**Background**

A national postal operator is renewing the tray shuttles in its sorting halls. It needs a belt-driven linear axis with a stepper motor, and buys 600 a year under a framework tender. Its own fitters look after them, so wearing parts must be standard sizes with several suppliers.

We are a machining shop for aluminium and steel. We cannot cut belt teeth, and have €10,000 for new tooling.

**Goals**

- Travel 500 mm, payload 30 kg lying level, speed 2,000 mm/s.
- In some stations it stands upright and lifts 8 kg at 1,000 mm/s. Those machines have their own fall guard.
- Return to a position within 0.1 mm.
- Withstand a 500 N downward knock on any tool screw.
- Two shifts a day; the guide is greased without dismantling.
- Works cost up to €600.

**Constraints**

- The motor comes from the operator's stores: NEMA 34, three-phase, 86 mm square, 98 mm long; pilot 73 mm, M6 screws on a 69.6 mm square, keyed shaft 14 x 32 mm. It gives 5 N m at standstill, 4 N m up to 350 rpm and 2.5 N m at 700 rpm. Its shaft may carry 220 N sideways. Its driver, up to 325 V, stands in a cabinet.
- Tool face: six M5 holes, 30 mm apart in two rows 60 mm apart, at most 95 mm above the base. Trays 80 mm wide overhang the carriage along the travel and must clear both ends.
- Base: M5 screws in two lines 60 mm apart.
- At most 850 mm long, 210 mm wide over the motor, and 11 kg, because one fitter hangs it.
- Dry hall with paper dust: IP20, with the guide shielded from falling scraps.
- IEC 60204-1: an earth terminal, with 0.1 ohm or less to motor and frame.

The designer's answer:

**What the motor settles**

The motor is given, so I start there. Standing on the base plane, its 86 mm square puts the shaft 43 mm up. It could lie in line with the beam behind a bevel gearbox, but its 98 mm on top of a 762 mm axis makes 860 mm, past the limit before the gearbox is counted. It goes on the side, at right angles to the travel.

A reducer would help a small motor with 30 kg. It loses on three counts. The width over the motor comes to 185 mm, which leaves 25 mm for it. At 3:1 the motor would turn at 2,000 rpm, where a stepper has little torque. And 15 arc minutes of play on a 28.6 mm radius is 0.125 mm, more than the whole position allowance. It would also eat into the €600. I drive directly.

The pulley's size follows from the height. I want the belt to close the beam's top slot, so its back must lie level with the beam's top at 73 mm. With 36 teeth at 5 mm pitch, the pitch radius is 28.65 mm and the back lies at 72.8 mm. A pulley of 37 teeth would stand proud. One of 25 teeth would pull harder but leave the belt 9 mm down in an open slot. One turn is 180 mm, so 2,000 mm/s is 667 rpm.

The pull is 5 N m / 28.65 mm = 175 N at standstill and, from 2.5 N m, at least 87 N at full speed. With 15 N of estimated drag:

- 30 kg plus about 1.2 kg for the carriage and the rotor's inertia at 1.5 m/s² asks 31.2 x 1.5 + 15 = 62 N.
- Upright, reaching 1,000 mm/s within the stroke leaves 0.5 s to speed up, 0.08 s of it for smoothing. That takes 1 / 0.42 = 2.4 m/s², at which 8 kg and the 0.8 kg carriage ask 8.8 x 12.2 + 15 = 122 N, or 3.5 N m of the 4 available.

**Keeping the belt's pull off the motor**

I pretension the belt to 280 N, so neither run goes slack under 175 N. The pulley then carries up to 2 x 280 + 175 = 735 N, and the motor's shaft allows 220 N. A pulley clamped on the shaft is out. Mine runs in its own bearings, a 6805 in the block and a 6808 in a carrier. They share the load at about 360 and 375 N; the 6808 is rated 4.9 kN. A backlash-free jaw coupling sits inside the pulley, which has two of the claws milled into it, so the coupling adds no width. Its spider takes 12.5 N m. At 650 N/mm, a 0.08 mm offset puts 52 N on the motor's shaft.

The idler turns on two 6001 bearings on a fixed 12 mm axle, held at both ends. Held at one end only, it would hang from 8 mm of press fit, and any tilt steers the belt against a flange.

**A rail inside the beam**

A rail on top of a 73 mm beam, with a 24 mm runner block and a 10 mm plate, puts the tool face at 107 mm; the limit is 95. So the rail lies inside, between the belt's two runs, and with an 18 mm carriage plate the tool face comes to 94 mm. A 10 mm plate would put it at 86 mm, where trays pass the end blocks by only 1 mm and a sagging one touches; at 94 mm they pass by 9 mm, for about 0.14 kg more. A 25 mm neck under the carriage passes through the 27 mm slot to a saddle on the runner block. The block is size 15, flanged. A size 20 flange is 63 mm wide, and a straight-sided saddle over it would not pass the 58.4 mm between the beam's upper screw ports.

The belt returns through a closed channel under the rail. Its ends are gripped at the carriage, six teeth each, between a grooved jaw and an anchor. Two posts on the anchor pass through the belt into the jaw, so the screws tighten metal on metal and the squeeze stays at 0.1 mm. One anchor is drawn hard against the neck. The other has 4 mm of take-up, and a set screw locks it. Tensioning here lets both end blocks sit fixed on dowels.

**Shapes for 600 a year**

The beam needs slots, ports and a channel along its whole length, which suits an extrusion in 6063-T6. One die is all that I ask of the tooling money; whether it fits is open until the die is quoted. Only the ends, the rail seat and a few holes are then machined.

The end blocks could be cast. A die-casting tool would overrun the €10,000, and iron sand castings would add about 1.4 kg each to 0.8 kg aluminium blocks, taking the axis past 11 kg. I mill both from 6061-T6 to one shape and turn them end for end; only the drive block gains an earth point. A laser-cut plate closes the idler's unused motor face. One milling program and one turned cover serve both ends, which helps the cost.

We cannot cut teeth, so both pulleys are turned from bought pulley bar. Flanges are laser-cut and staked on. Carriage, saddle and clamps are milled 6061-T6; the axle is C45, ground where it fits.

**Wiring, assembly and grease**

No cable moves. One lead with three phases leaves the motor for the cabinet. Anodising insulates, so threads are masked, and serrated washers under the motor's and the drive block's screws bite through to metal. The earth screw stands in a bare seat on the drive block's end.

Slot nuts, nut strip and rail go into the beam first, then the carriage with its saddle and runner block. The two ends are built on the bench and set on their dowels. The belt is threaded along the channel, clamped and slid into the carriage. The blocks are then screwed up, the belt tensioned, and the motor plugged into the spider.

For greasing, the carriage is driven 32 mm past mid-stroke toward the motor. A nipple then stands behind a plugged 16 mm hole in the beam's wall.

**Against the brief**

- Travel 500 mm: met, with 6 mm beyond each end for the buffers to give.
- 30 kg level: met for the drive's pull, 62 N of 87. The load is about 80 times the rotor's inertia, so it needs smoothed ramps. How far a tray's weight may stand off centre on the single runner block is to be tested.
- 2,000 mm/s: met only up to about 4 kg. With 30 kg, √(1.5 x 0.5) = 0.87 m/s, about 800 mm/s after smoothing. Missed at full payload: smoothing takes 0.08 of the 0.25 s there is to speed up, so reaching 2,000 mm/s within the stroke takes 2 / 0.17 = 11.8 m/s². That asks 5.2 x 11.8 + 15 = 76 N with 4 kg but 31.2 x 11.8 + 15 = 383 N with 30 kg, and the motor gives 87. The operator must say whether 800 mm/s will do with 30 kg. If not, his stores must find a motor with 383 N x 28.65 mm = 11.0 N m at 667 rpm, at most 98 + 25 = 123 mm long, and the belt must be tensioned harder.
- 8 kg upright at 1,000 mm/s: met, 3.5 of 4 N m. There is no brake, and without current the load falls into the machine's guard.
- 0.1 mm: to be tested. At 6,000 microsteps a turn, one is 0.03 mm. The teeth have 0.16 mm of play, which pretension must hold still.
- 500 N knock: to be tested. The runner block sees roughly 500 + 15,000/15 + 15,000/39 = 1.9 kN of its 11.4 kN. The plate bends at 500 x 17.5 / 1,085 = 8 MPa beside the neck, with twist of the same order.
- Greasing in place: met. Life over two shifts: to be tested on the belt.
- Standard wearing parts: met for bearings, belt, rail and spider, though a new belt needs four holes punched. Missed for the pulleys, which are our own parts. Would the operator accept spares that any shop can turn from standard pulley bar to our drawing? If not, a catalogue pulley bored out to fit a hub of ours has to be worked out.
- Interfaces: met. The motor has its 73 mm pilot bore and M6 threads on a 69.6 mm square, the tool face six M5 at 30 by 60 mm, and the base M5 slot nuts in two lines 60 mm apart.
- Tool face: met, 94 mm. Trays clearing both ends: to be tested under load, since a tray may sag by no more than the 9 mm it has over the blocks. A tray wider than 80 mm passes the motor's top by 8 mm, but needs a spacer if it reaches the motor's lead, which stands higher than the tool face.
- Length 762.5 mm of 850 and width 185 mm of 210: met.
- Mass: about 10 kg by estimate, give or take 1 kg, which just reaches the limit of 11 kg; not shown yet. The pieces have to be added up from the model and the first axis weighed before release.
- IP20: met; the largest gap over the belt is 6 mm, at each block, and a 12.5 mm probe must stay out. Shielding from scraps: to be tested, since those gaps and 1 mm beside the belt stay open.
- Earth, 0.1 ohm: to be measured on each axis.
- €600: not costed, which has to be done before release. Direct drive, twin blocks, bought pulley bar and a single die serve it.

One more weak spot: a pair of buffers takes about 3 J, and 30 kg at 0.4 m/s carries 2.4 J. At 800 mm/s it carries 9.6 J, so the driver must brake on its soft limits. Lost steps shift these unseen, so the optional limit switches must be fitted too, as slow-down switches a braking length before each end. That need is missed so far. From 800 mm/s, at 1.5 m/s² and with 0.08 s of smoothing, the length is 0.8 x (0.8 / 1.5 + 0.08) / 2 = 0.245 m, half the stroke, so every long run would trip them. Once the operator has settled the speed, a harder emergency ramp that the motor can hold has to be worked out, and from it the switches' places, their flag and their leads.

Next to be done; of all this, the model that follows has only two slot nuts for the switches and two tapped holes for their flag:

1. Work out the limit switches and add them, then try them and the trays' clearance under load. Release waits for this.
2. Get the operator's answers on speed and pulleys. Release waits for both, as either may alter the drive end.
3. Get the die quoted, cost the axis, add up its mass and weigh the first one. Release waits for these too.

design.py (build123d, millimetres) builds the pieces and their assembly, and ends with product, the parts list, where each made piece names the folder of its shop programs. Its other words: bodies: what moves as one, the first standing still; joins: how the copies of a body hold; joints: a tree, each at 0 in the pose drawn; flexible: thin and springy; stops: copies that meet at the end of a range; couples: gears, screws, belts and cables; cables: drawn only; order: each copy with the way it comes from, and how far; show: about six seconds of the product at work; in_place: wound, tied or threaded where it sits; carries: the load of its use; yearly: how many are made in a year; spec: the ratings, loads, sizes and flows of such a product; drives: what moves each axis; tools: tool points with their payload. Part 1 of 2:

FILE: design.py
"""Belt-driven linear axis, 80 mm class, 500 mm stroke, driven directly by a NEMA 34 stepper.

X runs along the beam toward the motor. The pieces of both pulley blocks are drawn about the pulley's axis:
z points to the block's motor face, y up, x away from the beam, and z = 0 is the middle of the belt.
"""

import math

from build123d import *


# ---- Main sizes
STROKE = 500
WIDTH, HEIGHT = 80, 94
BLOCK_L, CARRIAGE_L = 85, 80
OVERTRAVEL = 6  # left at each end for the buffers to give
BEAM_L = STROKE + CARRIAGE_L + 2 * OVERTRAVEL
LENGTH = BEAM_L + 2 * BLOCK_L
CENTRES = LENGTH - BLOCK_L  # between the pulleys
AXIS_Z = 43  # half the motor's square, which stands on the base plane
BLOCK_H = 85  # 9 under the tool face, so that a load may overhang the carriage and sag
OFF_MIDDLE = 32
CARRIAGE_X = LENGTH / 2 + OFF_MIDDLE
LEAD_IN = 0.5  # chamfer of bores, spigots and shaft ends
FIT = 0.04  # play of a spigot, taken off its diameter

# ---- ISO metric threads and screws
PITCH = {3: 0.5, 4: 0.7, 5: 0.8, 6: 1}
CLEAR = {3: 3.4, 4: 4.5, 5: 5.5, 6: 6.6}
CAP_HEAD = {3: 5.5, 4: 7, 5: 8.5, 6: 10}
CAP_KEY = {3: 2.5, 4: 3, 5: 4, 6: 5}
POINT = math.tan(math.radians(20))  # a 140 degree drill's point, over its radius

# ---- Belt, HTD 5M
BELT_W = 25
BELT_PITCH = 5
BELT_BACK, BELT_LAND = 1.17, 0.57  # outside and inside the pitch line
TOOTH_R, TOOTH_H, ROOT_R = 1.5, 2.06, 0.43  # the round tooth and the fillets at its root
TOOTH_END = 1.5  # from a cut end to the first tooth's middle
TEETH = 36  # of each pulley: 180 mm a turn brings the belt level with the beam's top
PITCH_R = TEETH * BELT_PITCH / (2 * math.pi)
BELT_TOP = AXIS_Z + PITCH_R + BELT_BACK
BELT_UNDER = AXIS_Z + PITCH_R - BELT_LAND
TAKE_UP = 4  # left to the tensioning anchor, for 1.2 of scatter in the belt's length and 0.9 of stretch at 280 N

# ---- Beam
BEAM_H, SLOT_W = 73, 27
EDGE_R, FOOT_CHAMFER = 1.5, 2
MARK_Z, MARK_DEEP = 9.5, 0.6  # fine vee line along each side
MOTOR_RELIEF = 1.5  # bevel on the end's edge where the motor's flange overhangs its block, so that the flange seats on the block alone
SIDE_SLOT_Z = 18
T_OPEN, T_LIP, T_WIDE, T_DEEP, T_BEVEL, T_EASE = 6.2, 3, 11.2, 9.2, 1.6, 0.7  # slot 6: block nuts slide in before the ends are shut, and hammer nuts 10 x 5.8 drop in from the front later
BASE_SLOT_Y = 30
WALL, LIP, FLOOR, WEB = 2.7, 3.2, 2.5, 2.2
DECK_Z, CHANNEL_W, CHANNEL_TOP = 26, 29, 20  # deck under the guide, and the belt's return channel
CHANNEL_FLOOR, SILL_STEP = 11.7, 0.5  # the floor leads the belt's end from sill to sill of the blocks, which stand just above it
SEAT_Z, SEAT_W, SEAT_DEEP, SEAT_PLAY = 30, 20, 1.5, 0.06  # milled groove for the size 15 profile rail
STRIP_W, STRIP_T, STRIP_LIP, STRIP_PLAY = 10, 5, 2, 0.6
PORTS = [(side * y, z) for y, z in ((33.5, 66), (19, 5.5)) for side in (1, -1)]  # the long screws: y, z
PORT_WALL, PORT_SLIT, PORT_THREAD = 4.3, 2, 14
DOWEL_D, DOWEL_L, DOWEL_Y, DOWEL_Z, DOWEL_BOSS = 4, 12, 20, 24.5, 3.8
DOWEL_TIGHT, DOWEL_DEEP = 3.98, 8  # pressed into the block
DOWEL_HOLES = [(DOWEL_Y, 4.03), (-DOWEL_Y, 4.2)]  # in the beam, y and diameter: one locates, the other only clocks
SLOT_NUT_X, BALL_PRESS = 200, 0.04  # from the beam's middle; the sprung ball bears on the groove's floor
SWITCH_NUT_X = STROKE / 2  # two nuts in the far side slot, for the optional limit switches

# ---- Profile rail 15 with a flanged runner block
RAIL_L, RAIL_W, RAIL_H, RAIL_WAIST = STROKE + CARRIAGE_L, 15, 15, 11
RAIL_PITCH, RAIL_HEAD, RAIL_SINK = 60, 7.5, 5.3
RAIL_HOLES = [(k - (RAIL_L // RAIL_PITCH) / 2) * RAIL_PITCH for k in range(RAIL_L // RAIL_PITCH + 1)]
RUNNER_H, RUNNER_GAP, RUNNER_W, RUNNER_BODY, RUNNER_FLANGE = 24, 4.3, 47, 32, 8.9
RUNNER_L, RUNNER_STEEL, RUNNER_HOLES = 61.4, 39.4, (30, 38)
RUNNER_TOP = SEAT_Z + RUNNER_H

# ---- Greasing: a nipple in the side of the runner's end cap is reached through a plugged hole in the beam's far wall
NIPPLE_X, NIPPLE_Z, NIPPLE_SEAT = -25, 45, (RUNNER_BODY - 1) / 2  # a coupler 14 across passes under the saddle
NIPPLE_THREAD, NIPPLE_HEX, NIPPLE_NECK = 4.5, 7, 6.5
GREASE_X = OFF_MIDDLE + NIPPLE_X  # from the beam's middle
PLUG_D, PLUG_HEAD, PLUG_TALL, PLUG_DEEP, PLUG_BARB, PLUG_WALL = 16, 20, 1.5, 9, 0.35, 1.1

# ---- End blocks
PILOT_D, MOTOR_HOLES = 73, 69.6  # NEMA 34 motor face
COVER_D, COVER_T, COVER_HOLES, COVER_SINK = 56, 3, 32, 8.6
COVER_HEAD, COVER_SCREW_L, RIM_PLAY, RIM_EDGE = 8.4, 12, 0.3, 0.3
NOTCH_W, NOTCH_DEEP = 11, 6  # open seats of the long screws
WINDOW_W, WINDOW_TOP, WINDOW_R = 28, 36, 5.5
WINDOW_DEEP = 40
SILL_Y, SILL_W, SILL_LEAD = CHANNEL_FLOOR + SILL_STEP - AXIS_Z, 36, 1.5  # flat over the belt's width, chamfered, and running into the chamber without a step
CHAMBER_D, CHAMBER_FLOOR = 62, -17
CARRIER_Z, CARRIER_T, CARRIER_CIRCLE, CARRIER_TURN = 22.5, 8, 67, 25
CARRIER_BOSS, CARRIER_BORE, LIP_BORE = 59, 49, 33
EARTH_L, EARTH_WASHER = 8, 0.5  # M4 earth screw, sunk in a seat that is kept free of anodising
EARTH_EDGE = 7  # from the block's far side: the sleeve of an M4 ring terminal starts 7.8 from its eye, and hangs free
SERRATED = {5: (10, 5.3, 0.6), 6: (11, 6.4, 0.7)}  # DIN 6798 A washers that carry the earth to beam and motor: outside, bore, thickness
BUFFER_D, BUFFER_H, BUFFER_STUD, BUFFER_Y, BUFFER_Z = 10, 10, 10, 19.5, 62
BLANK_W, BLANK_T, BLANK_R = 82, 2, 6
MOTOR_TAP, M4_TAP, CARRIER_TAP = (6, 11.5, 14), (4, 11.5, 14), (3, 8, 11)  # thread, its depth, drilled depth

# ---- Pulleys and their bearings
CLAW_BEARING, HUB_BEARING, IDLER_BEARING = (40, 52, 7), (25, 37, 7), (12, 28, 8)  # 6808, 6805 and 6001, sealed: bore, outside, width
BEARING_GRIP = 0.015  # of the rings that turn: m5 on the hub, N7 in the idler
CLAW_JOURNAL_D, JOURNAL_D, IDLER_SEAT_D = CLAW_BEARING[0] + BEARING_GRIP, HUB_BEARING[0] + BEARING_GRIP, IDLER_BEARING[1] - BEARING_GRIP
PULLEY_D, FACE_W = round(2 * (PITCH_R - BELT_LAND), 2), 27
GROOVE_R, GROOVE_DEEP, TIP_R = 1.58, 2.16, 0.49  # HTD 5M with reduced backlash: both pulleys are turned from stock pulley bar, which comes hobbed
FLANGE_D, FLANGE_T, FLANGE_SEAT, FLANGE_BORE = 60, 1, 46, 46.3
COLLAR_D, BOSS_Z = 43, 15.75
BEAD_D, BEAD_H = 47.6, 0.8  # the seat's edge, staked over the flange
SHOULDER_D, SHOULDER_H = 28.5, 0.5
CLAW_BEARING_Z = 16.5
FAR_BEARING_Z = CHAMBER_FLOOR - SHOULDER_H - HUB_BEARING[2]
END_PLAY = 0.4  # the hub's bearings float so far between cover and carrier
COVER_RELIEF, SOCKET_DEEP = 1.5, 9
SHAFT_D, SHAFT_L = 14, 32
KEY_W, KEY_L, KEY_START, KEY_SHAFT, KEY_HUB = 5, 25, 5, 3, 2.3  # DIN 6885
KEY_GRIP = 0.02  # the shaft's keyway is P9
IDLER_SHOULDER, SPACER_L = 24, 10
IDLER_SEAT_Z = FACE_W / 2
IDLER_CLIP_Z = IDLER_SEAT_Z - 2 * IDLER_BEARING[2] - SPACER_L
BORE_GROOVE, AXLE_GROOVE = (29.4, 1.3), (11.5, 1.1)  # DIN 472 28 and DIN 471 12: diameter, width
AXLE_COLLAR, AXLE_PRESS, AXLE_SLIP, AXLE_END = 16, 12.03, 11.99, -34
AXLE_TIP = IDLER_BEARING[0] - FIT  # in the round cover's socket
OUTER_SPACER, INNER_SPACER = (27.8, 24), (16, 12.2)  # outside, bore

# ---- Backlash-free jaw coupling, size 14, inside the drive pulley, whose own two claws are its second half
# Its spider gives 650 N/mm sideways: 0.08 of offset between motor and pulley puts 52 N on the motor's shaft, of 220 allowed.
COUPLING_D, COUPLING_L, CLAW_BORE = 30, 11, 16
SPIDER_T, SPIDER_LEG, SPIDER_GRIP, SPIDER_GAP = 10, 6.4, 0.08, 1.5  # the legs are pressed in between the claws, and end free of the motor's hub
SPIDER_RING, SPIDER_BORE, SPIDER_TIP_R = 15, 10, 2
HOLLOW_D, CLAW_POCKET_D = 34, 33.6
CLAW_TOP = WIDTH / 2 - SHAFT_L - SPIDER_GAP
CLAW_FLOOR = CLAW_TOP - SPIDER_T
SET_SCREW_L, SET_SCREW_TURNS = 6, (0, 90)  # M4, on the key and on the shaft

# ---- Carriage
PLATE_T, RECESS_W, RECESS_DEEP = 18, 40, 0.8
TOOL_PITCH, TOOL_ROWS = 30, 60  # six M5 for the load, whose screws may enter 8 to 18
POCKET_W, POCKET_TOP, POCKET_R = 32, 82.5, 3  # the notch at each end holds a belt anchor
LOCK_X, LOCK_Z, LOCK_BORE, LOCK_L = -20, 80.7, 3.2, 10  # side hole of the tensioner's set screw
FLAG_PITCH, FLAG_TAP = 20, (3, 7, 9)  # two holes in the far side, for the flag of the optional limit switches
NECK_L, NECK_W, NECK_FOOT, NECK_R = 22, 25, 67.5, 1
NECK_X = TAKE_UP / 2  # off the middle, so that both anchors end flush with the plate
NECK_PITCH, NECK_TAP = (12, 10), (5, 10, 13)
PULL_Y, PULL_Z = 10.3, 77.8
SADDLE_L, SADDLE_W, SADDLE_TOP, SADDLE_LIP = 72, 54, 68.5, 1.5
NECK_PLAY, RUNNER_PLAY, SADDLE_FLOOR, SADDLE_R = 0.1, 0.2, 61, 3
NECK_HEAD, NECK_SINK, SADDLE_TAP = 9, 5.5, (4, 9, 12)
ANCHOR_L, ANCHOR_W, ANCHOR_TOP, ANCHOR_WING, ANCHOR_R = 27, 31.8, 82.4, 74, 3.5
PULL_HEAD, PULL_SINK = 7.5, 7
JAW_L, JAW_T, JAW_TEETH, JAW_GROOVE, JAW_DEEP, JAW_R, JAW_EASE = 28, 9.5, 6, 3.1, 2.2, 1.5, 0.45
CLAMP_HEAD, CLAMP_SINK, CLAMP_BORE = 6, 3.3, 3.2  # M3
POST_D, POST_HOLE, POST_SINK, SQUEEZE = 4.9, 5, 2.6, 0.1  # two posts of the anchor pass the belt and seat in the jaw: they take the pull and set the squeeze
CLAMP_HOLES = [TOOTH_END + k * BELT_PITCH for k in (1, 4)]  # from the belt's end
FIXED_END, TENSION_END = NECK_X + NECK_L / 2, NECK_X - NECK_L / 2 - TAKE_UP  # the belt's ends, from the carriage's middle

# ---- Motor
MOTOR_W, MOTOR_L, FRONT_L, REAR_L, EAR_T, EAR_R = 86, 98, 20, 16, 10, 9
SCALLOP_R, SCALLOP_BLEND, REAR_RECESS, REAR_RECESS_DEEP = 7.3, 6, 29, 3.5
NICK_AT, NICK = 27, (6, 2.5, 3)  # one relief in each side of the flange, beside an ear: along the side, into it, along the shaft
OUTLET_L, OUTLET_W, OUTLET_T, LEAD_D, LEAD_PITCH = 26, 14, 1.5, 2.2, 2.4
STACK_L = MOTOR_L - FRONT_L - REAR_L
PILOT_H, ROTOR_D, AIR_GAP, ROTOR_TEETH, POLES = 2, 52, 0.13, 50, 12
POLE_W, SHOE_D, YOKE_D, COIL_T, END_TURN = 6, 58, 73, 4, 5
TIE_AT, TIE_L = (22, 35.5), 85
FRONT_BEARING, REAR_BEARING, FRONT_BEARING_Z, REAR_BEARING_Z = (15, 35, 11), (12, 28, 8), 3, 84

UP, DOWN = (Align.CENTER, Align.CENTER, Align.MIN), (Align.CENTER, Align.CENTER, Align.MAX)


# ---- Shared features
def square(a, b=None):
    """The four corners of a hole pattern."""
    return [(i * a / 2, j * (b or a) / 2) for i, j in ((1, 1), (-1, 1), (-1, -1), (1, -1))]


def polar(r, angle):
    return r * math.cos(math.radians(angle)), r * math.sin(math.radians(angle))


CARRIER_HOLES = [polar(CARRIER_CIRCLE / 2, CARRIER_TURN + 90 * k) for k in range(4)]
NECK_HOLES = [(NECK_X + x, y) for x, y in square(*NECK_PITCH)]
TIES = [(x, y) for a, b in (TIE_AT, (-TIE_AT[1], TIE_AT[0])) for x, y in ((a, b), (-a, -b))]


def turned(profile):
    """A round body about z, from the corners (diameter, z) of its half section."""
    with BuildPart() as body:
        with BuildSketch(Plane.XZ):
            Polygon(*[(d / 2, z) for d, z in profile], align=None)
        revolve(axis=Axis.Z)
    return body.part


def drilled(d, deep):
    """A blind hole down from z = 0, with the drill's point."""
    return turned([(0, 0), (0, -deep - POINT * d / 2), (d, -deep), (d, 0)])


def tapped(d, deep, drill_deep):
    """A blind tapped hole down from z = 0."""
    core = d - PITCH[d]
    return turned([(0, 0), (0, -drill_deep - POINT * core / 2), (core, -drill_deep), (core, -deep), (d, -deep), (d, 0)])


def facing(origin, normal):
    return Plane(origin, z_dir=normal).location


# ---- Beam
def t_slot():
    """Profile groove 6, open at y = 0 and running into +y."""
    half = [(T_OPEN / 2 + T_EASE, 0), (T_OPEN / 2, T_EASE), (T_OPEN / 2, T_LIP), (T_WIDE / 2, T_LIP), (T_WIDE / 2, T_DEEP - T_BEVEL), (T_WIDE / 2 - T_BEVEL, T_DEEP)]
    with BuildSketch() as slot:
        Polygon(*half, *[(-x, y) for x, y in half[::-1]], align=None)
    return slot.sketch


def beam_section(stock=0.0):
    """The extrusion's section; stock is left in the rail's groove for the mill."""
    side, under_lip = WIDTH / 2, BEAM_H - LIP
    (top_y, top_z), (low_y, low_z) = PORTS[0], PORTS[2]
    web_y, void_y = CHANNEL_W / 2 + WEB, side - T_DEEP - WEB
    with BuildSketch() as section:
        Rectangle(side, BEAM_H, align=Align.MIN)
        fillet(section.vertices().group_by(Axis.X)[-1].sort_by(Axis.Y)[-1], EDGE_R)
        chamfer(section.vertices().group_by(Axis.Y)[0].sort_by(Axis.X)[-1], FOOT_CHAMFER)
        with BuildSketch(mode=Mode.SUBTRACT) as room:  # the carriage's room and the top slot
            Polygon((0, SEAT_Z + SEAT_DEEP), (SEAT_W / 2, SEAT_Z + SEAT_DEEP), (SEAT_W / 2 + SEAT_Z + SEAT_DEEP - DECK_Z, DECK_Z), (side - WALL, DECK_Z),
                    (side - WALL, top_z - PORT_WALL), (top_y - PORT_WALL, top_z - PORT_WALL), (top_y - PORT_WALL, under_lip),
                    (SLOT_W / 2, under_lip), (SLOT_W / 2, BEAM_H), (0, BEAM_H), align=None)
            fillet([v for v in room.vertices() if v.X > SLOT_W / 2 and v.Y > top_z - PORT_WALL - 1], 1)
            fillet(room.vertices().group_by(Axis.X)[-1].sort_by(Axis.Y)[0], 2 * WALL)
        with BuildSketch(mode=Mode.SUBTRACT) as voids:  # the belt's return channel and the cells under and beside it
            with Locations((0, CHANNEL_FLOOR)):
                Rectangle(CHANNEL_W / 2, CHANNEL_TOP - CHANNEL_FLOOR, align=Align.MIN)
            with Locations((0, FLOOR)):
                Rectangle(CHANNEL_W / 2, CHANNEL_FLOOR - WEB - FLOOR, align=Align.MIN)
            with Locations((web_y, T_DEEP + WEB)):
                Rectangle(void_y - web_y, DECK_Z - FLOOR - T_DEEP - WEB, align=Align.MIN)
            fillet([v for v in voids.vertices() if v.X > 1], 1)
        with Locations((DOWEL_Y, DOWEL_Z)):
            Circle(DOWEL_BOSS)
        with Locations((0, SEAT_Z + stock)):
            Rectangle(RAIL_W + SEAT_PLAY - 2 * stock, 2 * SEAT_DEEP, align=UP[1:], mode=Mode.SUBTRACT)
        with Locations((0, SEAT_Z - STRIP_LIP)):  # the nut strip's slot
            Rectangle(STRIP_W + STRIP_PLAY, STRIP_T + STRIP_PLAY, align=DOWN[1:], mode=Mode.SUBTRACT)
            Rectangle(CLEAR[4] + STRIP_PLAY, 2 * STRIP_LIP, align=UP[1:], mode=Mode.SUBTRACT)
        with Locations(PORTS[0], PORTS[2]):  # open screw ports at the core size of M5
            Circle((5 - PITCH[5]) / 2, mode=Mode.SUBTRACT)
        with Locations((top_y, top_z - PORT_WALL), (low_y, low_z + PORT_WALL)):
            Rectangle(PORT_SLIT, 2 * PORT_WALL, mode=Mode.SUBTRACT)
        with Locations((BASE_SLOT_Y, 0), Location((side, SIDE_SLOT_Z), 90)):
            add(t_slot(), mode=Mode.SUBTRACT)
        with Locations((side, MARK_Z)):
            RegularPolygon(MARK_DEEP, 4, mode=Mode.SUBTRACT)
        mirror(about=Plane.YZ)
    return section.sketch


def make_beam():
    with BuildPart() as beam:
        with BuildSketch(Plane.YZ):
            add(beam_section())
        extrude(amount=BEAM_L / 2, both=True)
        for end in (1, -1):
            with Locations(*[facing((end * BEAM_L / 2, y, z), (end, 0, 0)) for y, z in PORTS]):
                Cylinder(5 / 2, PORT_THREAD, align=DOWN, mode=Mode.SUBTRACT)
            for y, d in DOWEL_HOLES:
                with Locations(facing((end * BEAM_L / 2, y, DOWEL_Z), (end, 0, 0))):
                    add(drilled(d, DOWEL_DEEP), mode=Mode.SUBTRACT)
        with Locations(facing((GREASE_X, WIDTH / 2, NIPPLE_Z), (0, 1, 0))):
            Hole(PLUG_D / 2, 2 * WALL)
        with BuildSketch():
            with Locations((BEAM_L / 2, -WIDTH / 2)):
                RegularPolygon(MOTOR_RELIEF, 4)
        extrude(amount=BEAM_H, mode=Mode.SUBTRACT)
    return beam.part


def make_nut_strip():
    with BuildPart() as strip:
        Box(RAIL_L, STRIP_W, STRIP_T, align=DOWN)
        with Locations(*[(x, 0) for x in RAIL_HOLES]):
            Hole(4 / 2)
    return strip.part


# ---- End blocks and what closes them
BLOCK_PORTS = [(z - AXIS_Z, y) for y, z in PORTS]  # y, z on the block's end faces
BLOCK_DOWELS = [(DOWEL_Z - AXIS_Z, z) for z in (DOWEL_Y, -DOWEL_Y)]
BLOCK_BUFFERS = [(BUFFER_Z - AXIS_Z, z) for z in (BUFFER_Y, -BUFFER_Y)]
NOTCH_WAYS = [90, -90, 180, 180]  # the upper seats open to the sides, the lower ones downward
EARTH_AT, EARTH_WAY = (0, EARTH_EDGE - WIDTH / 2), NOTCH_WAYS[1]  # level with the pulley, open to the far side


def notches(places, ways):
    """Open seats in a block's end face."""
    with BuildPart() as seats:
        with BuildSketch(Plane.YZ.offset(BLOCK_L / 2)):
            for place, way in zip(places, ways):
                with Locations(Location(place, way) * Pos(NOTCH_W / 2, 0)):
                    SlotCenterToCenter(NOTCH_W, NOTCH_W)
        extrude(amount=-NOTCH_DEEP)
    return seats.part


def make_idler_block():
    face, seat_d = WIDTH / 2, HUB_BEARING[1]
    with BuildPart() as block:
        with Locations((0, -AXIS_Z)):
            Box(BLOCK_L, BLOCK_H, WIDTH, align=(Align.CENTER, Align.MIN, Align.CENTER))
        add(turned([(0, -face), (COVER_D, -face), (COVER_D, COVER_T - face), (seat_d + 2 * LEAD_IN, COVER_T - face), (seat_d, COVER_T + LEAD_IN - face),
                    (seat_d, CHAMBER_FLOOR - LEAD_IN), (seat_d + 2 * LEAD_IN, CHAMBER_FLOOR), (CHAMBER_D, CHAMBER_FLOOR), (CHAMBER_D, CARRIER_Z), (PILOT_D, CARRIER_Z),
                    (PILOT_D, face - LEAD_IN), (PILOT_D + 2 * LEAD_IN, face), (0, face)]), mode=Mode.SUBTRACT)
        inner = Plane.YZ.offset(-BLOCK_L / 2)
        with BuildSketch(inner):  # both runs of the belt pass this window
            with Locations(((WINDOW_TOP + SILL_Y) / 2, 0)):
                RectangleRounded(WINDOW_TOP - SILL_Y, WINDOW_W, WINDOW_R)
            with Locations((SILL_Y + WINDOW_R, 0)):
                SlotOverall(SILL_W, 2 * WINDOW_R, rotation=90)
        extrude(amount=WINDOW_DEEP, mode=Mode.SUBTRACT)
        with BuildSketch(inner):  # lead-in for the belt's end
            with Locations((SILL_Y + WINDOW_R, 0)):
                SlotOverall(SILL_W + 2 * SILL_LEAD, 2 * (WINDOW_R + SILL_LEAD), rotation=90)
        extrude(amount=SILL_LEAD, taper=45, mode=Mode.SUBTRACT)
        with BuildSketch(inner):
            with Locations(*BLOCK_PORTS):
                Circle(CLEAR[5] / 2)
        extrude(amount=BLOCK_L, mode=Mode.SUBTRACT)
        add(notches(BLOCK_PORTS, NOTCH_WAYS), mode=Mode.SUBTRACT)
        for hole, places in ((tapped(*MOTOR_TAP), [Pos(x, y, face) for x, y in square(MOTOR_HOLES)]),
                             (tapped(*CARRIER_TAP), [Pos(x, y, CARRIER_Z) for x, y in CARRIER_HOLES]),
                             (tapped(*M4_TAP), [facing((x, y, COVER_T - face), (0, 0, -1)) for x, y in square(COVER_HOLES)]),
                             (tapped(*M4_TAP), [facing((-BLOCK_L / 2, y, z), (-1, 0, 0)) for y, z in BLOCK_BUFFERS]),
                             (drilled(DOWEL_TIGHT, DOWEL_L / 2), [facing((-BLOCK_L / 2, y, z), (-1, 0, 0)) for y, z in BLOCK_DOWELS])):
            with Locations(*places):
                add(hole, mode=Mode.SUBTRACT)
    return block.part


def make_drive_block():
    """The idler's block, with an earth point in its end face."""
    with BuildPart() as block:
        add(make_idler_block())
        add(notches([EARTH_AT], [EARTH_WAY]), mode=Mode.SUBTRACT)
        with Locations(facing((BLOCK_L / 2 - NOTCH_DEEP, *EARTH_AT), (1, 0, 0))):
            add(tapped(*M4_TAP), mode=Mode.SUBTRACT)
    return block.part


COVER_L = WIDTH / 2 + FAR_BEARING_Z - END_PLAY


def make_round_cover():
    """Its spigot stops the drive hub's bearing; at the other end its socket carries the idler's axle. z = 0 is its outer face."""
    rim, spigot, socket, floor = COVER_D - RIM_PLAY, HUB_BEARING[1] - FIT, IDLER_BEARING[0], COVER_L - COVER_RELIEF
    with BuildPart() as cover:
        add(turned([(0, 0), (rim - 2 * RIM_EDGE, 0), (rim, RIM_EDGE), (rim, COVER_T), (spigot, COVER_T), (spigot, COVER_L - LEAD_IN), (spigot - 2 * LEAD_IN, COVER_L), (LIP_BORE, COVER_L),
                    (LIP_BORE, floor), (socket + 2 * LEAD_IN, floor), (socket, floor - LEAD_IN), (socket, floor - SOCKET_DEEP), (0, floor - SOCKET_DEEP)]))
        with Locations(*[facing((x, y, 0), (0, 0, -1)) for x, y in square(COVER_HOLES)]):
            CounterSinkHole(CLEAR[4] / 2, COVER_SINK / 2, counter_sink_angle=90)
    return cover.part


def carrier(middle):
    """A disc that pilots in the block's motor bore, z = 0 on its shoulder; middle runs from its outer face round to its inner one."""
    rim = PILOT_D - FIT
    with BuildPart() as disc:
        add(turned([(rim - 2 * LEAD_IN, 0), (rim, LEAD_IN), (rim, CARRIER_T), *middle]))
        with Locations(*CARRIER_HOLES):
            Hole(CLEAR[3] / 2)
    return disc.part


def make_bearing_carrier():
    """Its boss reaches into the pulley's chamber, and holds the bearing round the coupling."""
    _, seat, wide = CLAW_BEARING
    mouth = CLAW_BEARING_Z - CARRIER_Z
    return carrier([(CARRIER_BORE, CARRIER_T), (CARRIER_BORE, mouth + wide), (seat, mouth + wide), (seat, mouth + LEAD_IN), (seat + 2 * LEAD_IN, mouth),
                    (CARRIER_BOSS - 2 * LEAD_IN, mouth), (CARRIER_BOSS, mouth + LEAD_IN), (CARRIER_BOSS, 0)])


def make_axle_carrier():
    bore = IDLER_BEARING[0]
    return carrier([(bore, CARRIER_T), (bore, LEAD_IN), (bore + 2 * LEAD_IN, 0)])


def make_blanking_plate():
    with BuildPart() as plate:
        with BuildSketch():
            RectangleRounded(BLANK_W, BLANK_W, BLANK_R)
            with Locations(*square(MOTOR_HOLES)):
                Circle(CLEAR[6] / 2, mode=Mode.SUBTRACT)
        extrude(amount=BLANK_T)
    return plate.part


# ---- Pulleys
def pulley_section():
    """HTD 5M pulley bar."""
    with BuildSketch() as section:
        Circle(PULLEY_D / 2)
        with PolarLocations(PULLEY_D / 2 - GROOVE_DEEP + GROOVE_R, TEETH):
            Circle(GROOVE_R, mode=Mode.SUBTRACT)
        fillet(section.vertices(), TIP_R)
    return section.sketch


def pulley_wheel(staked):
    """The toothed wheel with both flange seats, before or after their edges are staked."""
    flange_out = FACE_W / 2 + FLANGE_T
    edge = [(FLANGE_SEAT, flange_out), (BEAD_D, flange_out), (BEAD_D, flange_out + BEAD_H), (COLLAR_D, flange_out + BEAD_H), (COLLAR_D, BOSS_Z)] if staked else [(FLANGE_SEAT, BOSS_Z)]
    half = [*edge, (0, BOSS_Z)]
    with BuildPart() as wheel:
        extrude(pulley_section(), amount=FACE_W / 2, both=True)
        add(turned([(d, -z) for d, z in half[::-1]] + half))
    return wheel.part


def claws(d):
    """Two opposite claws on the x axis, out to d, with room for the spider's legs beside them."""
    with BuildSketch() as pair:
        with PolarLocations(SPIDER_LEG / math.sqrt(2), 2):
            Rectangle(d, d, rotation=-45, align=Align.MIN)
        Circle(d / 2, mode=Mode.INTERSECT)
    return pair.sketch


HUB_END = CLAW_BEARING_Z + CLAW_BEARING[2]


def make_drive_pulley(staked=True):
    near, far, shoulder = CLAW_JOURNAL_D, JOURNAL_D, FAR_BEARING_Z + HUB_BEARING[2]
    with BuildPart() as pulley:
        add(pulley_wheel(staked))
        add(turned([(0, FAR_BEARING_Z), (far - 2 * LEAD_IN, FAR_BEARING_Z), (far, FAR_BEARING_Z + LEAD_IN), (far, shoulder), (SHOULDER_D, shoulder), (SHOULDER_D, 0), (COLLAR_D, 0),
                    (COLLAR_D, CLAW_BEARING_Z), (near, CLAW_BEARING_Z), (near, HUB_END - LEAD_IN), (near - 2 * LEAD_IN, HUB_END), (0, HUB_END)]))
        add(turned([(0, FAR_BEARING_Z), (CLAW_BORE, FAR_BEARING_Z), (CLAW_BORE, CLAW_TOP - LEAD_IN), (CLAW_BORE + 2 * LEAD_IN, CLAW_TOP), (HOLLOW_D, CLAW_TOP), (HOLLOW_D, HUB_END - LEAD_IN),
                    (HOLLOW_D + 2 * LEAD_IN, HUB_END), (0, HUB_END)]), mode=Mode.SUBTRACT)
        with BuildSketch(Plane.XY.offset(CLAW_FLOOR)) as pockets:  # for the spider and the motor's claws
            Circle(CLAW_POCKET_D / 2)
            add(claws(HOLLOW_D), mode=Mode.SUBTRACT)
            fillet([v for v in pockets.vertices() if abs(v.Y) > SPIDER_LEG], SPIDER_LEG / 2)
        extrude(amount=SPIDER_T, mode=Mode.SUBTRACT)
    return pulley.part


def make_idler_pulley(staked=True):
    seat, (groove_d, groove_w) = IDLER_SEAT_D, BORE_GROOVE
    with BuildPart() as pulley:
        add(pulley_wheel(staked))
        add(turned([(0, -BOSS_Z), (seat + 2 * LEAD_IN, -BOSS_Z), (seat, LEAD_IN - BOSS_Z), (seat, IDLER_CLIP_Z - groove_w), (groove_d, IDLER_CLIP_Z - groove_w), (groove_d, IDLER_CLIP_Z),
                    (seat, IDLER_CLIP_Z), (seat, IDLER_SEAT_Z), (IDLER_SHOULDER, IDLER_SEAT_Z), (IDLER_SHOULDER, BOSS_Z), (0, BOSS_Z)]), mode=Mode.SUBTRACT)
    return pulley.part


def ring(outside, bore, wide):
    with BuildPart() as part:
        Cylinder(outside / 2, wide, align=UP)
        Hole(bore / 2)
    return part.part


def make_pulley_flange():
    return ring(FLANGE_D, FLANGE_BORE, FLANGE_T)


def make_outer_spacer():
    return ring(*OUTER_SPACER, SPACER_L)


def make_inner_spacer():
    return ring(*INNER_SPACER, SPACER_L)


AXLE_TOP = CARRIER_Z + CARRIER_T


def make_idler_axle():
    groove_d, groove_w = AXLE_GROOVE
    return turned([(0, AXLE_END), (AXLE_TIP - 2 * LEAD_IN, AXLE_END), (AXLE_TIP, AXLE_END + LEAD_IN), (AXLE_TIP, IDLER_CLIP_Z - groove_w), (groove_d, IDLER_CLIP_Z - groove_w),
                   (groove_d, IDLER_CLIP_Z), (AXLE_SLIP, IDLER_CLIP_Z), (AXLE_SLIP, IDLER_SEAT_Z), (AXLE_COLLAR, IDLER_SEAT_Z), (AXLE_COLLAR, CARRIER_Z), (AXLE_PRESS, CARRIER_Z),
                   (AXLE_PRESS, AXLE_TOP - LEAD_IN), (AXLE_PRESS - 2 * LEAD_IN, AXLE_TOP), (0, AXLE_TOP)])


# ---- Carriage, saddle and belt clamps: z is the height over the base
PLATE_UNDER = HEIGHT - PLATE_T
TOOL_HOLES = [(k * TOOL_PITCH, y) for y in (TOOL_ROWS / 2, -TOOL_ROWS / 2) for k in (-1, 0, 1)]
FLAG_HOLES = [(side * FLAG_PITCH / 2, WIDTH / 2, HEIGHT - PLATE_T / 2) for side in (1, -1)]
ANCHOR_UNDER, POST_FOOT = BELT_TOP - SQUEEZE, BELT_UNDER - POST_SINK


def make_carriage():
    with BuildPart() as carriage:
        with Locations((0, 0, HEIGHT)):
            Box(CARRIAGE_L, WIDTH, PLATE_T, align=DOWN)
            Box(CARRIAGE_L, RECESS_W, RECESS_DEEP, align=DOWN, mode=Mode.SUBTRACT)
        with BuildSketch(Plane.XY.offset(PLATE_UNDER)):
            with Locations((NECK_X, 0)):
                RectangleRounded(NECK_L, NECK_W, NECK_R)
        extrude(amount=NECK_FOOT - PLATE_UNDER)
        with BuildSketch(Plane.XY.offset(PLATE_UNDER)):
            with Locations((NECK_X, 0)), GridLocations(NECK_L + CARRIAGE_L, 1, 2, 1):
                RectangleRounded(CARRIAGE_L, POCKET_W, POCKET_R)
        extrude(amount=POCKET_TOP - PLATE_UNDER, mode=Mode.SUBTRACT)
        with Locations(*TOOL_HOLES):
            Hole(5 / 2)
        with Locations(*[facing((x, y, NECK_FOOT), (0, 0, -1)) for x, y in NECK_HOLES]):
            add(tapped(*NECK_TAP), mode=Mode.SUBTRACT)
        with Locations(*[facing((NECK_X, y, PULL_Z), (1, 0, 0)) for y in (PULL_Y, -PULL_Y)]):
            Cylinder(4 / 2, NECK_L, mode=Mode.SUBTRACT)
        with Locations(facing((LOCK_X, -WIDTH / 2, LOCK_Z), (0, -1, 0))):
            CounterBoreHole(3 / 2, LOCK_BORE / 2, (WIDTH - POCKET_W) / 2 - LOCK_L, WIDTH / 2)
        with Locations(*[facing(place, (0, 1, 0)) for place in FLAG_HOLES]):
            add(tapped(*FLAG_TAP), mode=Mode.SUBTRACT)
    return carriage.part


def make_saddle():
    with BuildPart() as saddle:
        with Locations((0, 0, SADDLE_TOP)):
            Box(SADDLE_L, SADDLE_W, SADDLE_TOP - RUNNER_TOP + SADDLE_LIP, align=DOWN)
        with Locations((0, 0, RUNNER_TOP)):  # shoulders that locate the runner block
            Box(SADDLE_L, RUNNER_W + RUNNER_PLAY, SADDLE_LIP, align=DOWN, mode=Mode.SUBTRACT)
        with Locations((0, 0, NECK_FOOT)):  # seat of the carriage's neck
            Box(SADDLE_L, NECK_W + NECK_PLAY, SADDLE_TOP - NECK_FOOT, align=UP, mode=Mode.SUBTRACT)
        with BuildSketch(Plane.XY.offset(SADDLE_FLOOR)):  # the belt jaws slide in these
            with Locations((NECK_X, 0)), GridLocations(NECK_L + SADDLE_L, 1, 2, 1):
                RectangleRounded(SADDLE_L, SLOT_W, SADDLE_R)
        extrude(amount=SADDLE_TOP - SADDLE_FLOOR, mode=Mode.SUBTRACT)
        with Locations(*[facing((x, y, RUNNER_TOP), (0, 0, -1)) for x, y in NECK_HOLES]):
            CounterBoreHole(CLEAR[5] / 2, NECK_HEAD / 2, NECK_SINK)
        with Locations(*[facing((x, y, RUNNER_TOP), (0, 0, -1)) for x, y in square(*RUNNER_HOLES)]):
            add(tapped(*SADDLE_TAP), mode=Mode.SUBTRACT)
    return saddle.part


def make_belt_anchor():
    """Lies on the belt's back; x = 0 is the belt's cut end."""
    with BuildPart() as anchor:
        with BuildSketch(Plane.XY.offset(ANCHOR_WING)) as outline:
            Rectangle(ANCHOR_L, ANCHOR_W, align=(Align.MIN, Align.CENTER))
            fillet(outline.vertices().group_by(Axis.X)[0], ANCHOR_R)
        extrude(amount=ANCHOR_TOP - ANCHOR_WING)
        with Locations((ANCHOR_L / 2, 0, ANCHOR_UNDER)):
            Box(ANCHOR_L, BELT_W, ANCHOR_WING - ANCHOR_UNDER, align=UP)
        with Locations(*[(x, 0, POST_FOOT) for x in CLAMP_HOLES]):
            Cylinder(POST_D / 2, ANCHOR_UNDER - POST_FOOT, align=UP)
        with Locations(*[(x, 0, ANCHOR_TOP) for x in CLAMP_HOLES]):
            CounterBoreHole(CLAMP_BORE / 2, CLAMP_HEAD / 2, CLAMP_SINK)
        with Locations(*[facing((ANCHOR_L, y, PULL_Z), (1, 0, 0)) for y in (PULL_Y, -PULL_Y)]):
            CounterBoreHole(CLEAR[4] / 2, PULL_HEAD / 2, PULL_SINK)
    return anchor.part


def make_belt_jaw():
    """Takes six of the belt's teeth; x = 0 is the belt's cut end."""
    with BuildPart() as jaw:
        with BuildSketch(Plane.XZ):
            with Locations((TOOTH_END, BELT_UNDER)):
                Rectangle(JAW_L, JAW_T, align=(Align.MIN, Align.MAX))
            with Locations(*[(TOOTH_END + k * BELT_PITCH, BELT_UNDER) for k in range(JAW_TEETH)]):
                RectangleRounded(JAW_GROOVE, 2 * JAW_DEEP, JAW_R, mode=Mode.SUBTRACT)
                RegularPolygon(JAW_GROOVE / 2 + JAW_EASE, 4, mode=Mode.SUBTRACT)  # room for the teeth's root fillets
        extrude(amount=BELT_W / 2, both=True)
        with Locations(*[(x, 0, BELT_UNDER) for x in CLAMP_HOLES]):
            CounterBoreHole(3 / 2, POST_HOLE / 2, POST_SINK)  # seats of the anchor's posts
    return jaw.part


# ---- Belt: x = 0 lies midway between the pulleys, y is up
BELT_FROM = OFF_MIDDLE + FIXED_END
BELT_TEETH = round((2 * CENTRES + TEETH * BELT_PITCH - FIXED_END + TENSION_END - 2 * TOOTH_END) / BELT_PITCH) + 1
DRIVE_TURN = math.degrees((CENTRES / 2 - BELT_FROM - TOOTH_END) % BELT_PITCH / PITCH_R)
IDLER_TURN = math.degrees((CENTRES / 2 + OFF_MIDDLE + TENSION_END - TOOTH_END) % BELT_PITCH / PITCH_R)


def on_belt(run):
    """The place on the pitch line that lies run beyond the top of the idler, with y pointing out of the loop."""
    lap = CENTRES + math.pi * PITCH_R
    back, run = divmod(run, lap)
    wrap = math.degrees(max(run - CENTRES, 0) / PITCH_R)
    return Rot(0, 0, 180 * back) * Pos(min(run, CENTRES) - CENTRES / 2, 0) * Rot(0, 0, -wrap) * Pos(0, PITCH_R)


def belt_tooth(run):
    """Seven points of the tooth at run: foot and middle of a root fillet, three on the round, and the other fillet. The fillets bend with the belt."""
    centre = BELT_LAND + TOOTH_H - TOOTH_R
    lean = math.asin((TOOTH_H - TOOTH_R - ROOT_R) / (TOOTH_R + ROOT_R))
    foot, hollow = (TOOTH_R + ROOT_R) * math.cos(lean), ROOT_R / math.sqrt(2)
    left, right = ([on_belt(run + side * foot) * Pos(0, -BELT_LAND), on_belt(run + side * (foot - hollow)) * Pos(0, hollow - ROOT_R - BELT_LAND),
                    on_belt(run) * Pos(side * TOOTH_R * math.cos(lean), TOOTH_R * math.sin(lean) - centre)] for side in (-1, 1))
    return [place.position for place in (*left, on_belt(run) * Pos(0, -centre - TOOTH_R), *right[::-1])]


def belt_outline():
    """From the fixed end along the teeth, round both pulleys, and home along the smooth back. Both ends are cut at a tooth's flank."""
    teeth = [belt_tooth(CENTRES / 2 + BELT_FROM + TOOTH_END + k * BELT_PITCH) for k in range(BELT_TEETH)]
    back, half, start, end = PITCH_R + BELT_BACK, CENTRES / 2, teeth[0][2], teeth[-1][4]
    first, last = Vector(start.X, back), Vector(end.X, back)
    edges = [Edge.make_line(first, start), Edge.make_three_point_arc(*teeth[0][2:5])]
    for a, b in zip(teeth, teeth[1:]):
        edges += [Edge.make_three_point_arc(*a[4:]), Edge.make_line(a[-1], b[0]), Edge.make_three_point_arc(*b[:3]), Edge.make_three_point_arc(*b[2:5])]
    edges += [Edge.make_line(end, last), Edge.make_line(last, (-half, back)), Edge.make_three_point_arc((-half, back), (-half - back, 0), (-half, -back)),
              Edge.make_line((-half, -back), (half, -back)), Edge.make_three_point_arc((half, -back), (half + back, 0), (half, back)), Edge.make_line((half, back), first)]
    return Face(Wire(edges))


def make_belt():
    with BuildPart() as belt:
        extrude(belt_outline().moved(Pos(0, 0, -BELT_W / 2)), amount=BELT_W, dir=(0, 0, 1), clean=False)
        with Locations(*[facing((OFF_MIDDLE + end + way * x, PITCH_R, 0), (0, 1, 0)) for end, way in ((FIXED_END, 1), (TENSION_END, -1)) for x in CLAMP_HOLES]):
            Hole(POST_HOLE / 2, BELT_PITCH)  # punched in line, for the anchors' posts; the steel cords beside them bear three times the belt's highest pull
    return belt.part


# ---- Bought: the guide
def rail_bar(length, play):
    w, n, h = RAIL_W / 2 + play, RAIL_WAIST / 2 + play, RAIL_H
    with BuildPart() as bar:
        with BuildSketch(Plane.YZ):
            Polygon((0, -play), (w, -play), (w, h * 0.45), (n, h * 0.58), (n, h * 0.68), (w, h * 0.8), (w, h * 0.95 + play), (w - h * 0.05, h + play), (0, h + play), align=None)
            mirror(about=Plane.YZ)
        extrude(amount=length / 2, both=True)
    return bar.part


def make_rail():
    with BuildPart() as rail:
        add(rail_bar(RAIL_L, 0))
        with Locations(*[(x, 0, RAIL_H) for x in RAIL_HOLES]):
            CounterBoreHole(CLEAR[4] / 2, RAIL_HEAD / 2, RAIL_SINK)
    return rail.part


def make_runner_block():
    tall = RUNNER_H - RUNNER_GAP
    with BuildPart() as runner:
        with Locations((0, 0, RUNNER_H)):
            Box(RUNNER_STEEL, RUNNER_BODY, tall, align=DOWN)
            Box(RUNNER_STEEL, RUNNER_W, RUNNER_FLANGE, align=DOWN)
        chamfer(runner.edges().filter_by(Axis.X).group_by(Axis.Z)[-1], LEAD_IN)
        with Locations((0, 0, RUNNER_GAP)):  # the end caps that turn the balls, with their wipers
            Box(RUNNER_L, 2 * NIPPLE_SEAT, tall - 1, align=UP)
        with Locations(facing((NIPPLE_X, NIPPLE_SEAT, NIPPLE_Z - SEAT_Z), (0, 1, 0))):  # ordered with the side grease port
            Hole(4 / 2, NIPPLE_THREAD + 1.5)
        add(rail_bar(RUNNER_L, 0.15), mode=Mode.SUBTRACT)
        with Locations(*[facing((x, y, 0), (0, 0, -1)) for x, y in square(*RUNNER_HOLES)]):
            CounterBoreHole((5 - PITCH[5]) / 2, RAIL_HEAD / 2, RUNNER_H - RUNNER_FLANGE)
    return runner.part


# ---- Bought: the motor. z = 0 is its flange's face, the body lies above it
def motor_outline():
    with BuildSketch() as outline:
        Rectangle(MOTOR_W, MOTOR_W)
        with GridLocations(MOTOR_HOLES + MOTOR_W - 2 * SCALLOP_R, MOTOR_HOLES + MOTOR_W - 2 * SCALLOP_R, 2, 2):
            RectangleRounded(MOTOR_W, MOTOR_W, SCALLOP_R, mode=Mode.SUBTRACT)
        fillet([v for v in outline.vertices() if max(abs(v.X), abs(v.Y)) > MOTOR_W / 2 - 0.1], SCALLOP_BLEND)
    return outline.sketch


def make_motor_front_bell():
    _, seat, wide = FRONT_BEARING
    with BuildPart() as bell:
        with BuildSketch():
            RectangleRounded(MOTOR_W, MOTOR_W, EAR_R)
        extrude(amount=EAR_T)
        extrude(motor_outline(), amount=FRONT_L)
        Cylinder(PILOT_D / 2, PILOT_H, align=DOWN)
        with PolarLocations(MOTOR_W / 2, 4):
            with Locations((0, -NICK_AT)):
                Box(2 * NICK[1], NICK[0], NICK[2], align=UP, mode=Mode.SUBTRACT)
        add(turned([(0, -PILOT_H), (seat - 8, -PILOT_H), (seat - 8, FRONT_BEARING_Z), (seat, FRONT_BEARING_Z), (seat, FRONT_BEARING_Z + wide), (seat + 8, FRONT_BEARING_Z + wide),
                    (seat + 8, EAR_T / 2), (YOKE_D + 1, EAR_T / 2), (YOKE_D + 1, FRONT_L), (0, FRONT_L)]), mode=Mode.SUBTRACT)
        with Locations(*square(MOTOR_HOLES)):
            Hole(6.5 / 2)
        with Locations(*[facing((x, y, 0), (0, 0, -1)) for x, y in TIES]):
            CounterBoreHole(CLEAR[4] / 2, RAIL_HEAD / 2, 5)
    return bell.part


def pole_ring():
    """The twelve poles inside the yoke, with four fine teeth on each shoe."""
    bore = ROTOR_D + 2 * AIR_GAP
    with BuildSketch() as poles:
        Circle(SHOE_D / 2)
        with PolarLocations(SHOE_D / 2, POLES, 180 / POLES):
            Rectangle(SHOE_D - bore + 2, 2, mode=Mode.SUBTRACT)
        with PolarLocations((SHOE_D + YOKE_D) / 4, POLES):
            Rectangle((YOKE_D - SHOE_D) / 2 + 1, POLE_W)
        Circle(bore / 2, mode=Mode.SUBTRACT)
        with PolarLocations(0, POLES):
            with PolarLocations(bore / 2, 3, -360 / ROTOR_TEETH, 3 * 360 / ROTOR_TEETH):
                Rectangle(2, 1.6, mode=Mode.SUBTRACT)
    return poles.sketch


def make_motor_stator():
    with BuildPart() as stator:
        with BuildSketch(Plane.XY.offset(FRONT_L)):
            add(motor_outline())
            Circle(YOKE_D / 2, mode=Mode.SUBTRACT)
            add(pole_ring())
            with Locations(*TIES):
                Circle(CLEAR[4] / 2, mode=Mode.SUBTRACT)
        extrude(amount=STACK_L)
    return stator.part


def make_motor_insulator():
    with BuildPart() as insulator:
        with BuildSketch():
            with PolarLocations((SHOE_D + YOKE_D) / 4, POLES):
                Rectangle((YOKE_D - SHOE_D) / 2 - 0.4, POLE_W)
        extrude(amount=1)
        add(ring(YOKE_D, YOKE_D - 1.2, END_TURN + 0.5))
    return insulator.part


def make_motor_coil():
    with BuildPart() as coil:
        with BuildSketch(Plane.YZ.offset(SHOE_D / 2 + 0.3)):
            RectangleRounded(POLE_W + 2 * COIL_T, STACK_L + 2 * END_TURN, COIL_T)
            Rectangle(POLE_W, STACK_L + 2, mode=Mode.SUBTRACT)
        extrude(amount=(YOKE_D - SHOE_D) / 2 - 2)
    return coil.part


def make_motor_board():
    """Joins the coils in three phases, and takes the leads."""
    with BuildPart() as board:
        with BuildSketch():
            Circle(YOKE_D / 2)
            Circle(ROTOR_D / 2, mode=Mode.SUBTRACT)
            Rectangle(YOKE_D / 2, YOKE_D, align=UP[1:], mode=Mode.INTERSECT)
        extrude(amount=1)
    return board.part


OUTLET_Z = MOTOR_L - REAR_L / 2 - 0.5
LEAD_Z = MOTOR_L - REAR_L + END_TURN + 3


def make_motor_rear_bell():
    _, seat, wide = REAR_BEARING
    start, floor = MOTOR_L - REAR_L, MOTOR_L - REAR_RECESS_DEEP - 1.7
    with BuildPart() as bell:
        with BuildSketch(Plane.XY.offset(start)):
            add(motor_outline())
        extrude(amount=REAR_L)
        chamfer(bell.faces().sort_by(Axis.Z)[-1].edges(), 0.8)
        with Locations((0, 0, MOTOR_L)):
            Hole(REAR_RECESS / 2, REAR_RECESS_DEEP)
        add(turned([(0, start), (YOKE_D + 1, start), (YOKE_D + 1, floor), (seat + 8, floor), (seat + 8, REAR_BEARING_Z), (seat, REAR_BEARING_Z), (seat, floor), (0, floor)]), mode=Mode.SUBTRACT)
        with Locations((0, MOTOR_W / 2, LEAD_Z)):
            Box(4 * LEAD_PITCH, MOTOR_W - YOKE_D + 4, 2 * LEAD_PITCH, mode=Mode.SUBTRACT)
        with Locations(*[(x, y, start) for x, y in TIES]):
            Hole(4 / 2, REAR_L - 5)
    return bell.part


def make_motor_outlet():
    with BuildPart() as outlet:
        with BuildSketch(Plane.XZ.offset(-MOTOR_W / 2)):
            with Locations((0, OUTLET_Z)):
                RectangleRounded(OUTLET_L, OUTLET_W, 2)
        extrude(amount=-OUTLET_T)
        with Locations((0, MOTOR_W / 2, LEAD_Z)):
            Box(4 * LEAD_PITCH, (MOTOR_W - YOKE_D) / 2 - 0.5, 2 * LEAD_PITCH, align=(Align.CENTER, Align.MAX, Align.CENTER))
        with Locations(facing((0, MOTOR_W / 2, LEAD_Z), (0, 1, 0))):
            with Locations(*[Pos(0, k * LEAD_PITCH) for k in (-1, 0, 1)]):
                Hole(LEAD_D / 2)
    return outlet.part


def make_motor_rotor():
    """Shaft, two magnets, and four cups whose teeth stand half a pitch apart."""
    cup, magnet = STACK_L / 4 - 2, 2
    front, rear = FRONT_BEARING_Z + FRONT_BEARING[2], REAR_BEARING_Z + REAR_BEARING[2]
    with BuildPart() as rotor:
        add(turned([(0, -SHAFT_L), (SHAFT_D - 2, -SHAFT_L), (SHAFT_D - 0.01, 1 - SHAFT_L), (SHAFT_D - 0.01, 0), (FRONT_BEARING[0], 0), (FRONT_BEARING[0], front), (18, front), (18, FRONT_L + 1),
                    (ROTOR_D - 8, FRONT_L + 1), (ROTOR_D - 8, FRONT_L + STACK_L - 1), (16, FRONT_L + STACK_L - 1), (16, REAR_BEARING_Z), (REAR_BEARING[0], REAR_BEARING_Z), (REAR_BEARING[0], rear), (0, rear)]))
        for k in range(4):
            with BuildSketch(Plane.XY.offset(FRONT_L + 1 + k * (cup + magnet))):
                Circle(ROTOR_D / 2)
                with PolarLocations(ROTOR_D / 2, ROTOR_TEETH, 180 / ROTOR_TEETH * (k in (1, 2))):
                    Rectangle(2.4, 1.8, mode=Mode.SUBTRACT)
            extrude(amount=cup)
        with BuildSketch(Plane.YZ.offset(SHAFT_D / 2 - KEY_SHAFT)):
            with Locations((0, -KEY_START - KEY_L / 2)):
                SlotOverall(KEY_L, KEY_W - KEY_GRIP, rotation=90)
        extrude(amount=KEY_W, mode=Mode.SUBTRACT)
    return rotor.part


def make_motor_wave_washer():
    return ring(REAR_BEARING[1] - 0.4, REAR_BEARING[1] - 6, 0.8)

# ---- Bought: the coupling's hub, whose face is z = 0 and lies flush with the end of the motor's shaft, and its spider
def make_coupling_hub():
    with BuildPart() as hub:
        Cylinder(COUPLING_D / 2, COUPLING_L, align=UP)
        Hole(SHAFT_D / 2)
        chamfer(hub.faces().sort_by(Axis.Z)[-1].edges(), LEAD_IN)
        with BuildSketch():
            add(claws(COUPLING_D), rotation=90)
            Circle(CLAW_BORE / 2, mode=Mode.SUBTRACT)
        extrude(amount=-SPIDER_T)
        chamfer(hub.edges().group_by(Axis.Z)[0], LEAD_IN)
        Box(SHAFT_D / 2 + KEY_HUB, KEY_W, COUPLING_L, align=(Align.MIN, Align.CENTER, Align.MIN), mode=Mode.SUBTRACT)
        with Locations(*[facing((0, 0, COUPLING_L / 2), (*polar(1, turn), 0)) for turn in SET_SCREW_TURNS]):
            Cylinder(4 / 2, COUPLING_D, align=UP, mode=Mode.SUBTRACT)
    return hub.part


def make_coupling_spider():
    with BuildPart() as spider:
        with BuildSketch():
            Circle(SPIDER_RING / 2)
            for turn in (45, -45):
                RectangleRounded(COUPLING_D - 1, SPIDER_LEG + SPIDER_GRIP, SPIDER_TIP_R, rotation=turn)
            Circle(SPIDER_BORE / 2, mode=Mode.SUBTRACT)
        extrude(amount=SPIDER_T)
        ends = spider.edges().group_by(Axis.Z)
        chamfer(ends[0] + ends[-1], LEAD_IN)
    return spider.part


# ---- Bought: standard parts
def bearing_ring(size, outer):
    bore, outside, wide = size
    between = bore + 0.32 * (outside - bore)
    with BuildPart() as part:
        add(ring(outside, between + 0.1, wide) if outer else ring(between, bore, wide))
        rounds = part.edges().filter_by(GeomType.CIRCLE).group_by(SortBy.RADIUS)
        chamfer(rounds[-1] if outer else rounds[0], 0.3)
    return part.part


def screw(d, length, head, key, key_deep):
    """Shank down from z = 0; head is the half section above it, and the hexagon socket is sunk in its top."""
    with BuildPart() as part:
        add(turned([(0, -length), (0.77 * d, -length), (d, 0.12 * d - length), (d, 0), *head, (0, head[-1][1] if head else 0)]))
        with BuildSketch(part.faces().sort_by(Axis.Z)[-1]):
            RegularPolygon(key / 2, 6, major_radius=False)
        extrude(amount=-key_deep, mode=Mode.SUBTRACT)
    return part.part


def cross_screw(profile, d):
    top = profile[-1][1]
    with BuildPart() as part:
        add(turned(profile))
        for plane in (Plane.XZ, Plane.YZ):
            with BuildSketch(plane):
                Polygon((-0.5 * d, top), (-0.15 * d, top - 0.55 * d), (0.15 * d, top - 0.55 * d), (0.5 * d, top), align=None)
            extrude(amount=0.1 * d, both=True, mode=Mode.SUBTRACT)
    return part.part


def cap_screw(d, length):
    """ISO 4762"""
    return screw(d, length, [(CAP_HEAD[d], 0), (CAP_HEAD[d], 0.9 * d), (0.9 * CAP_HEAD[d], d)], CAP_KEY[d], 0.55 * d)


def set_screw(d, length):
    """ISO 4026"""
    return screw(d, length, [], d / 2, 0.39 * length)


def make_plate_screw():
    """ISO 7045 M6 x 12"""
    return cross_screw([(0, -12), (4.8, -12), (6, -11.4), (6, 0), (12, 0), (12, 2.1), (10.4, 3.5), (7.3, 4.6), (0, 4.6)], 6)


def make_cover_screw():
    """ISO 7046 M4, countersunk"""
    return cross_screw([(0, -COVER_SCREW_L), (3.1, -COVER_SCREW_L), (4, 0.5 - COVER_SCREW_L), (4, 2 - COVER_HEAD / 2), (COVER_HEAD, 0), (0, 0)], 4)


def make_earth_washer():
    """DIN 137 M4, pressed flat"""
    return ring(9, 4.3, EARTH_WASHER)


def serrated_washer(d):
    """DIN 6798 A, pressed flat"""
    outside, bore, thick = SERRATED[d]
    with BuildPart() as washer:
        add(ring(outside, bore, thick))
        with PolarLocations(outside / 2, 12):
            Box((outside - bore) / 2, thick / 2, thick, align=UP, mode=Mode.SUBTRACT)
    return washer.part


def make_grease_nipple():
    """M4, with a long hexagon and the cone head of DIN 71412"""
    head = [(6, 0), (4.9, 1.4), (4.9, 2.8), (6.5, 3.8), (6.5, 4.9), (3.2, 7.5), (0, 7.5)]
    with BuildPart() as nipple:
        with BuildSketch():
            RegularPolygon(NIPPLE_HEX / 2, 6, major_radius=False)
        extrude(amount=NIPPLE_NECK)
        add(turned([(0, -NIPPLE_THREAD), (3.1, -NIPPLE_THREAD), (4, 0.5 - NIPPLE_THREAD), (4, NIPPLE_NECK), *[(d, NIPPLE_NECK + z) for d, z in head]]))
        with Locations((0, 0, -NIPPLE_THREAD)):
            Cylinder(1, NIPPLE_THREAD + NIPPLE_NECK, align=UP, mode=Mode.SUBTRACT)
    return nipple.part


def make_grease_plug():
    """Six fingers snap in behind the beam's wall; z = 0 lies on its outside."""
    shank, barb, bore = PLUG_D - 0.1, PLUG_D + 2 * PLUG_BARB, PLUG_D - 2 * PLUG_WALL
    with BuildPart() as plug:
        add(turned([(0, 0), (bore, 0), (bore, -PLUG_DEEP), (shank - 1, -PLUG_DEEP), (barb, -WALL - 1), (shank, -WALL + 0.1), (shank, 0), (PLUG_HEAD, 0), (PLUG_HEAD, PLUG_TALL - 0.5),
                    (PLUG_HEAD - 2, PLUG_TALL), (0, PLUG_TALL)]))
        with Locations((0, 0, -0.8)), PolarLocations(PLUG_D / 2, 6):
            Box(PLUG_D / 2, 1.8, PLUG_DEEP, align=DOWN, mode=Mode.SUBTRACT)
    return plug.part


def make_dowel():
    """ISO 2338"""
    return turned([(0, 0), (DOWEL_D - 0.8, 0), (DOWEL_D, 0.4), (DOWEL_D, DOWEL_L - 0.4), (DOWEL_D - 0.8, DOWEL_L), (0, DOWEL_L)])


def make_key():
    """DIN 6885 A"""
    with BuildPart() as key:
        with BuildSketch():
            SlotOverall(KEY_L, KEY_W)
        extrude(amount=KEY_W)
        chamfer(key.faces().sort_by(Axis.Z)[0].edges() + key.faces().sort_by(Axis.Z)[-1].edges(), 0.3)
    return key.part


def make_buffer():
    return turned([(0, -BUFFER_STUD), (4, -BUFFER_STUD), (4, 0), (BUFFER_D, 0), (BUFFER_D, BUFFER_H - 1), (BUFFER_D - 2, BUFFER_H), (0, BUFFER_H)])


def make_axle_circlip():
    """DIN 471 12 x 1"""
    r, lug, wide, gap = AXLE_GROOVE[0] / 2, 3.3, 1.8, 3.3
    with BuildPart() as clip:
        with BuildSketch():
            with Locations((0, 0.2 * wide)):
                Circle(r + 0.8 * wide)
            Rectangle(3 * gap, r + lug, align=DOWN[1:])
            Circle(r + lug, mode=Mode.INTERSECT)
            Circle(r, mode=Mode.SUBTRACT)
            Rectangle(gap, r + 2 * lug, align=DOWN[1:], mode=Mode.SUBTRACT)
            with Locations((-gap, -r - 0.8), (gap, -r - 0.8)):
                Circle(1.7 / 2, mode=Mode.SUBTRACT)
        extrude(amount=1)
    return clip.part


def make_bore_circlip():
    """DIN 472 28 x 1.2"""
    r, lug, wide, gap = BORE_GROOVE[0] / 2, 4.8, 2.9, 5.4
    with BuildPart() as clip:
        with BuildSketch():
            Circle(r)
            with Locations((0, -0.2 * wide)):
                Circle(r - 0.8 * wide, mode=Mode.SUBTRACT)
            with Locations((0, lug - r)):
                Rectangle(2.5 * gap, lug, align=DOWN[1:])
            Circle(r, mode=Mode.INTERSECT)
            Rectangle(gap, 2 * r, align=DOWN[1:], mode=Mode.SUBTRACT)
            with Locations((-gap / 2 - 2, 3.2 - r), (gap / 2 + 2, 3.2 - r)):
                Circle(1, mode=Mode.SUBTRACT)
        extrude(amount=1.2)
    return clip.part
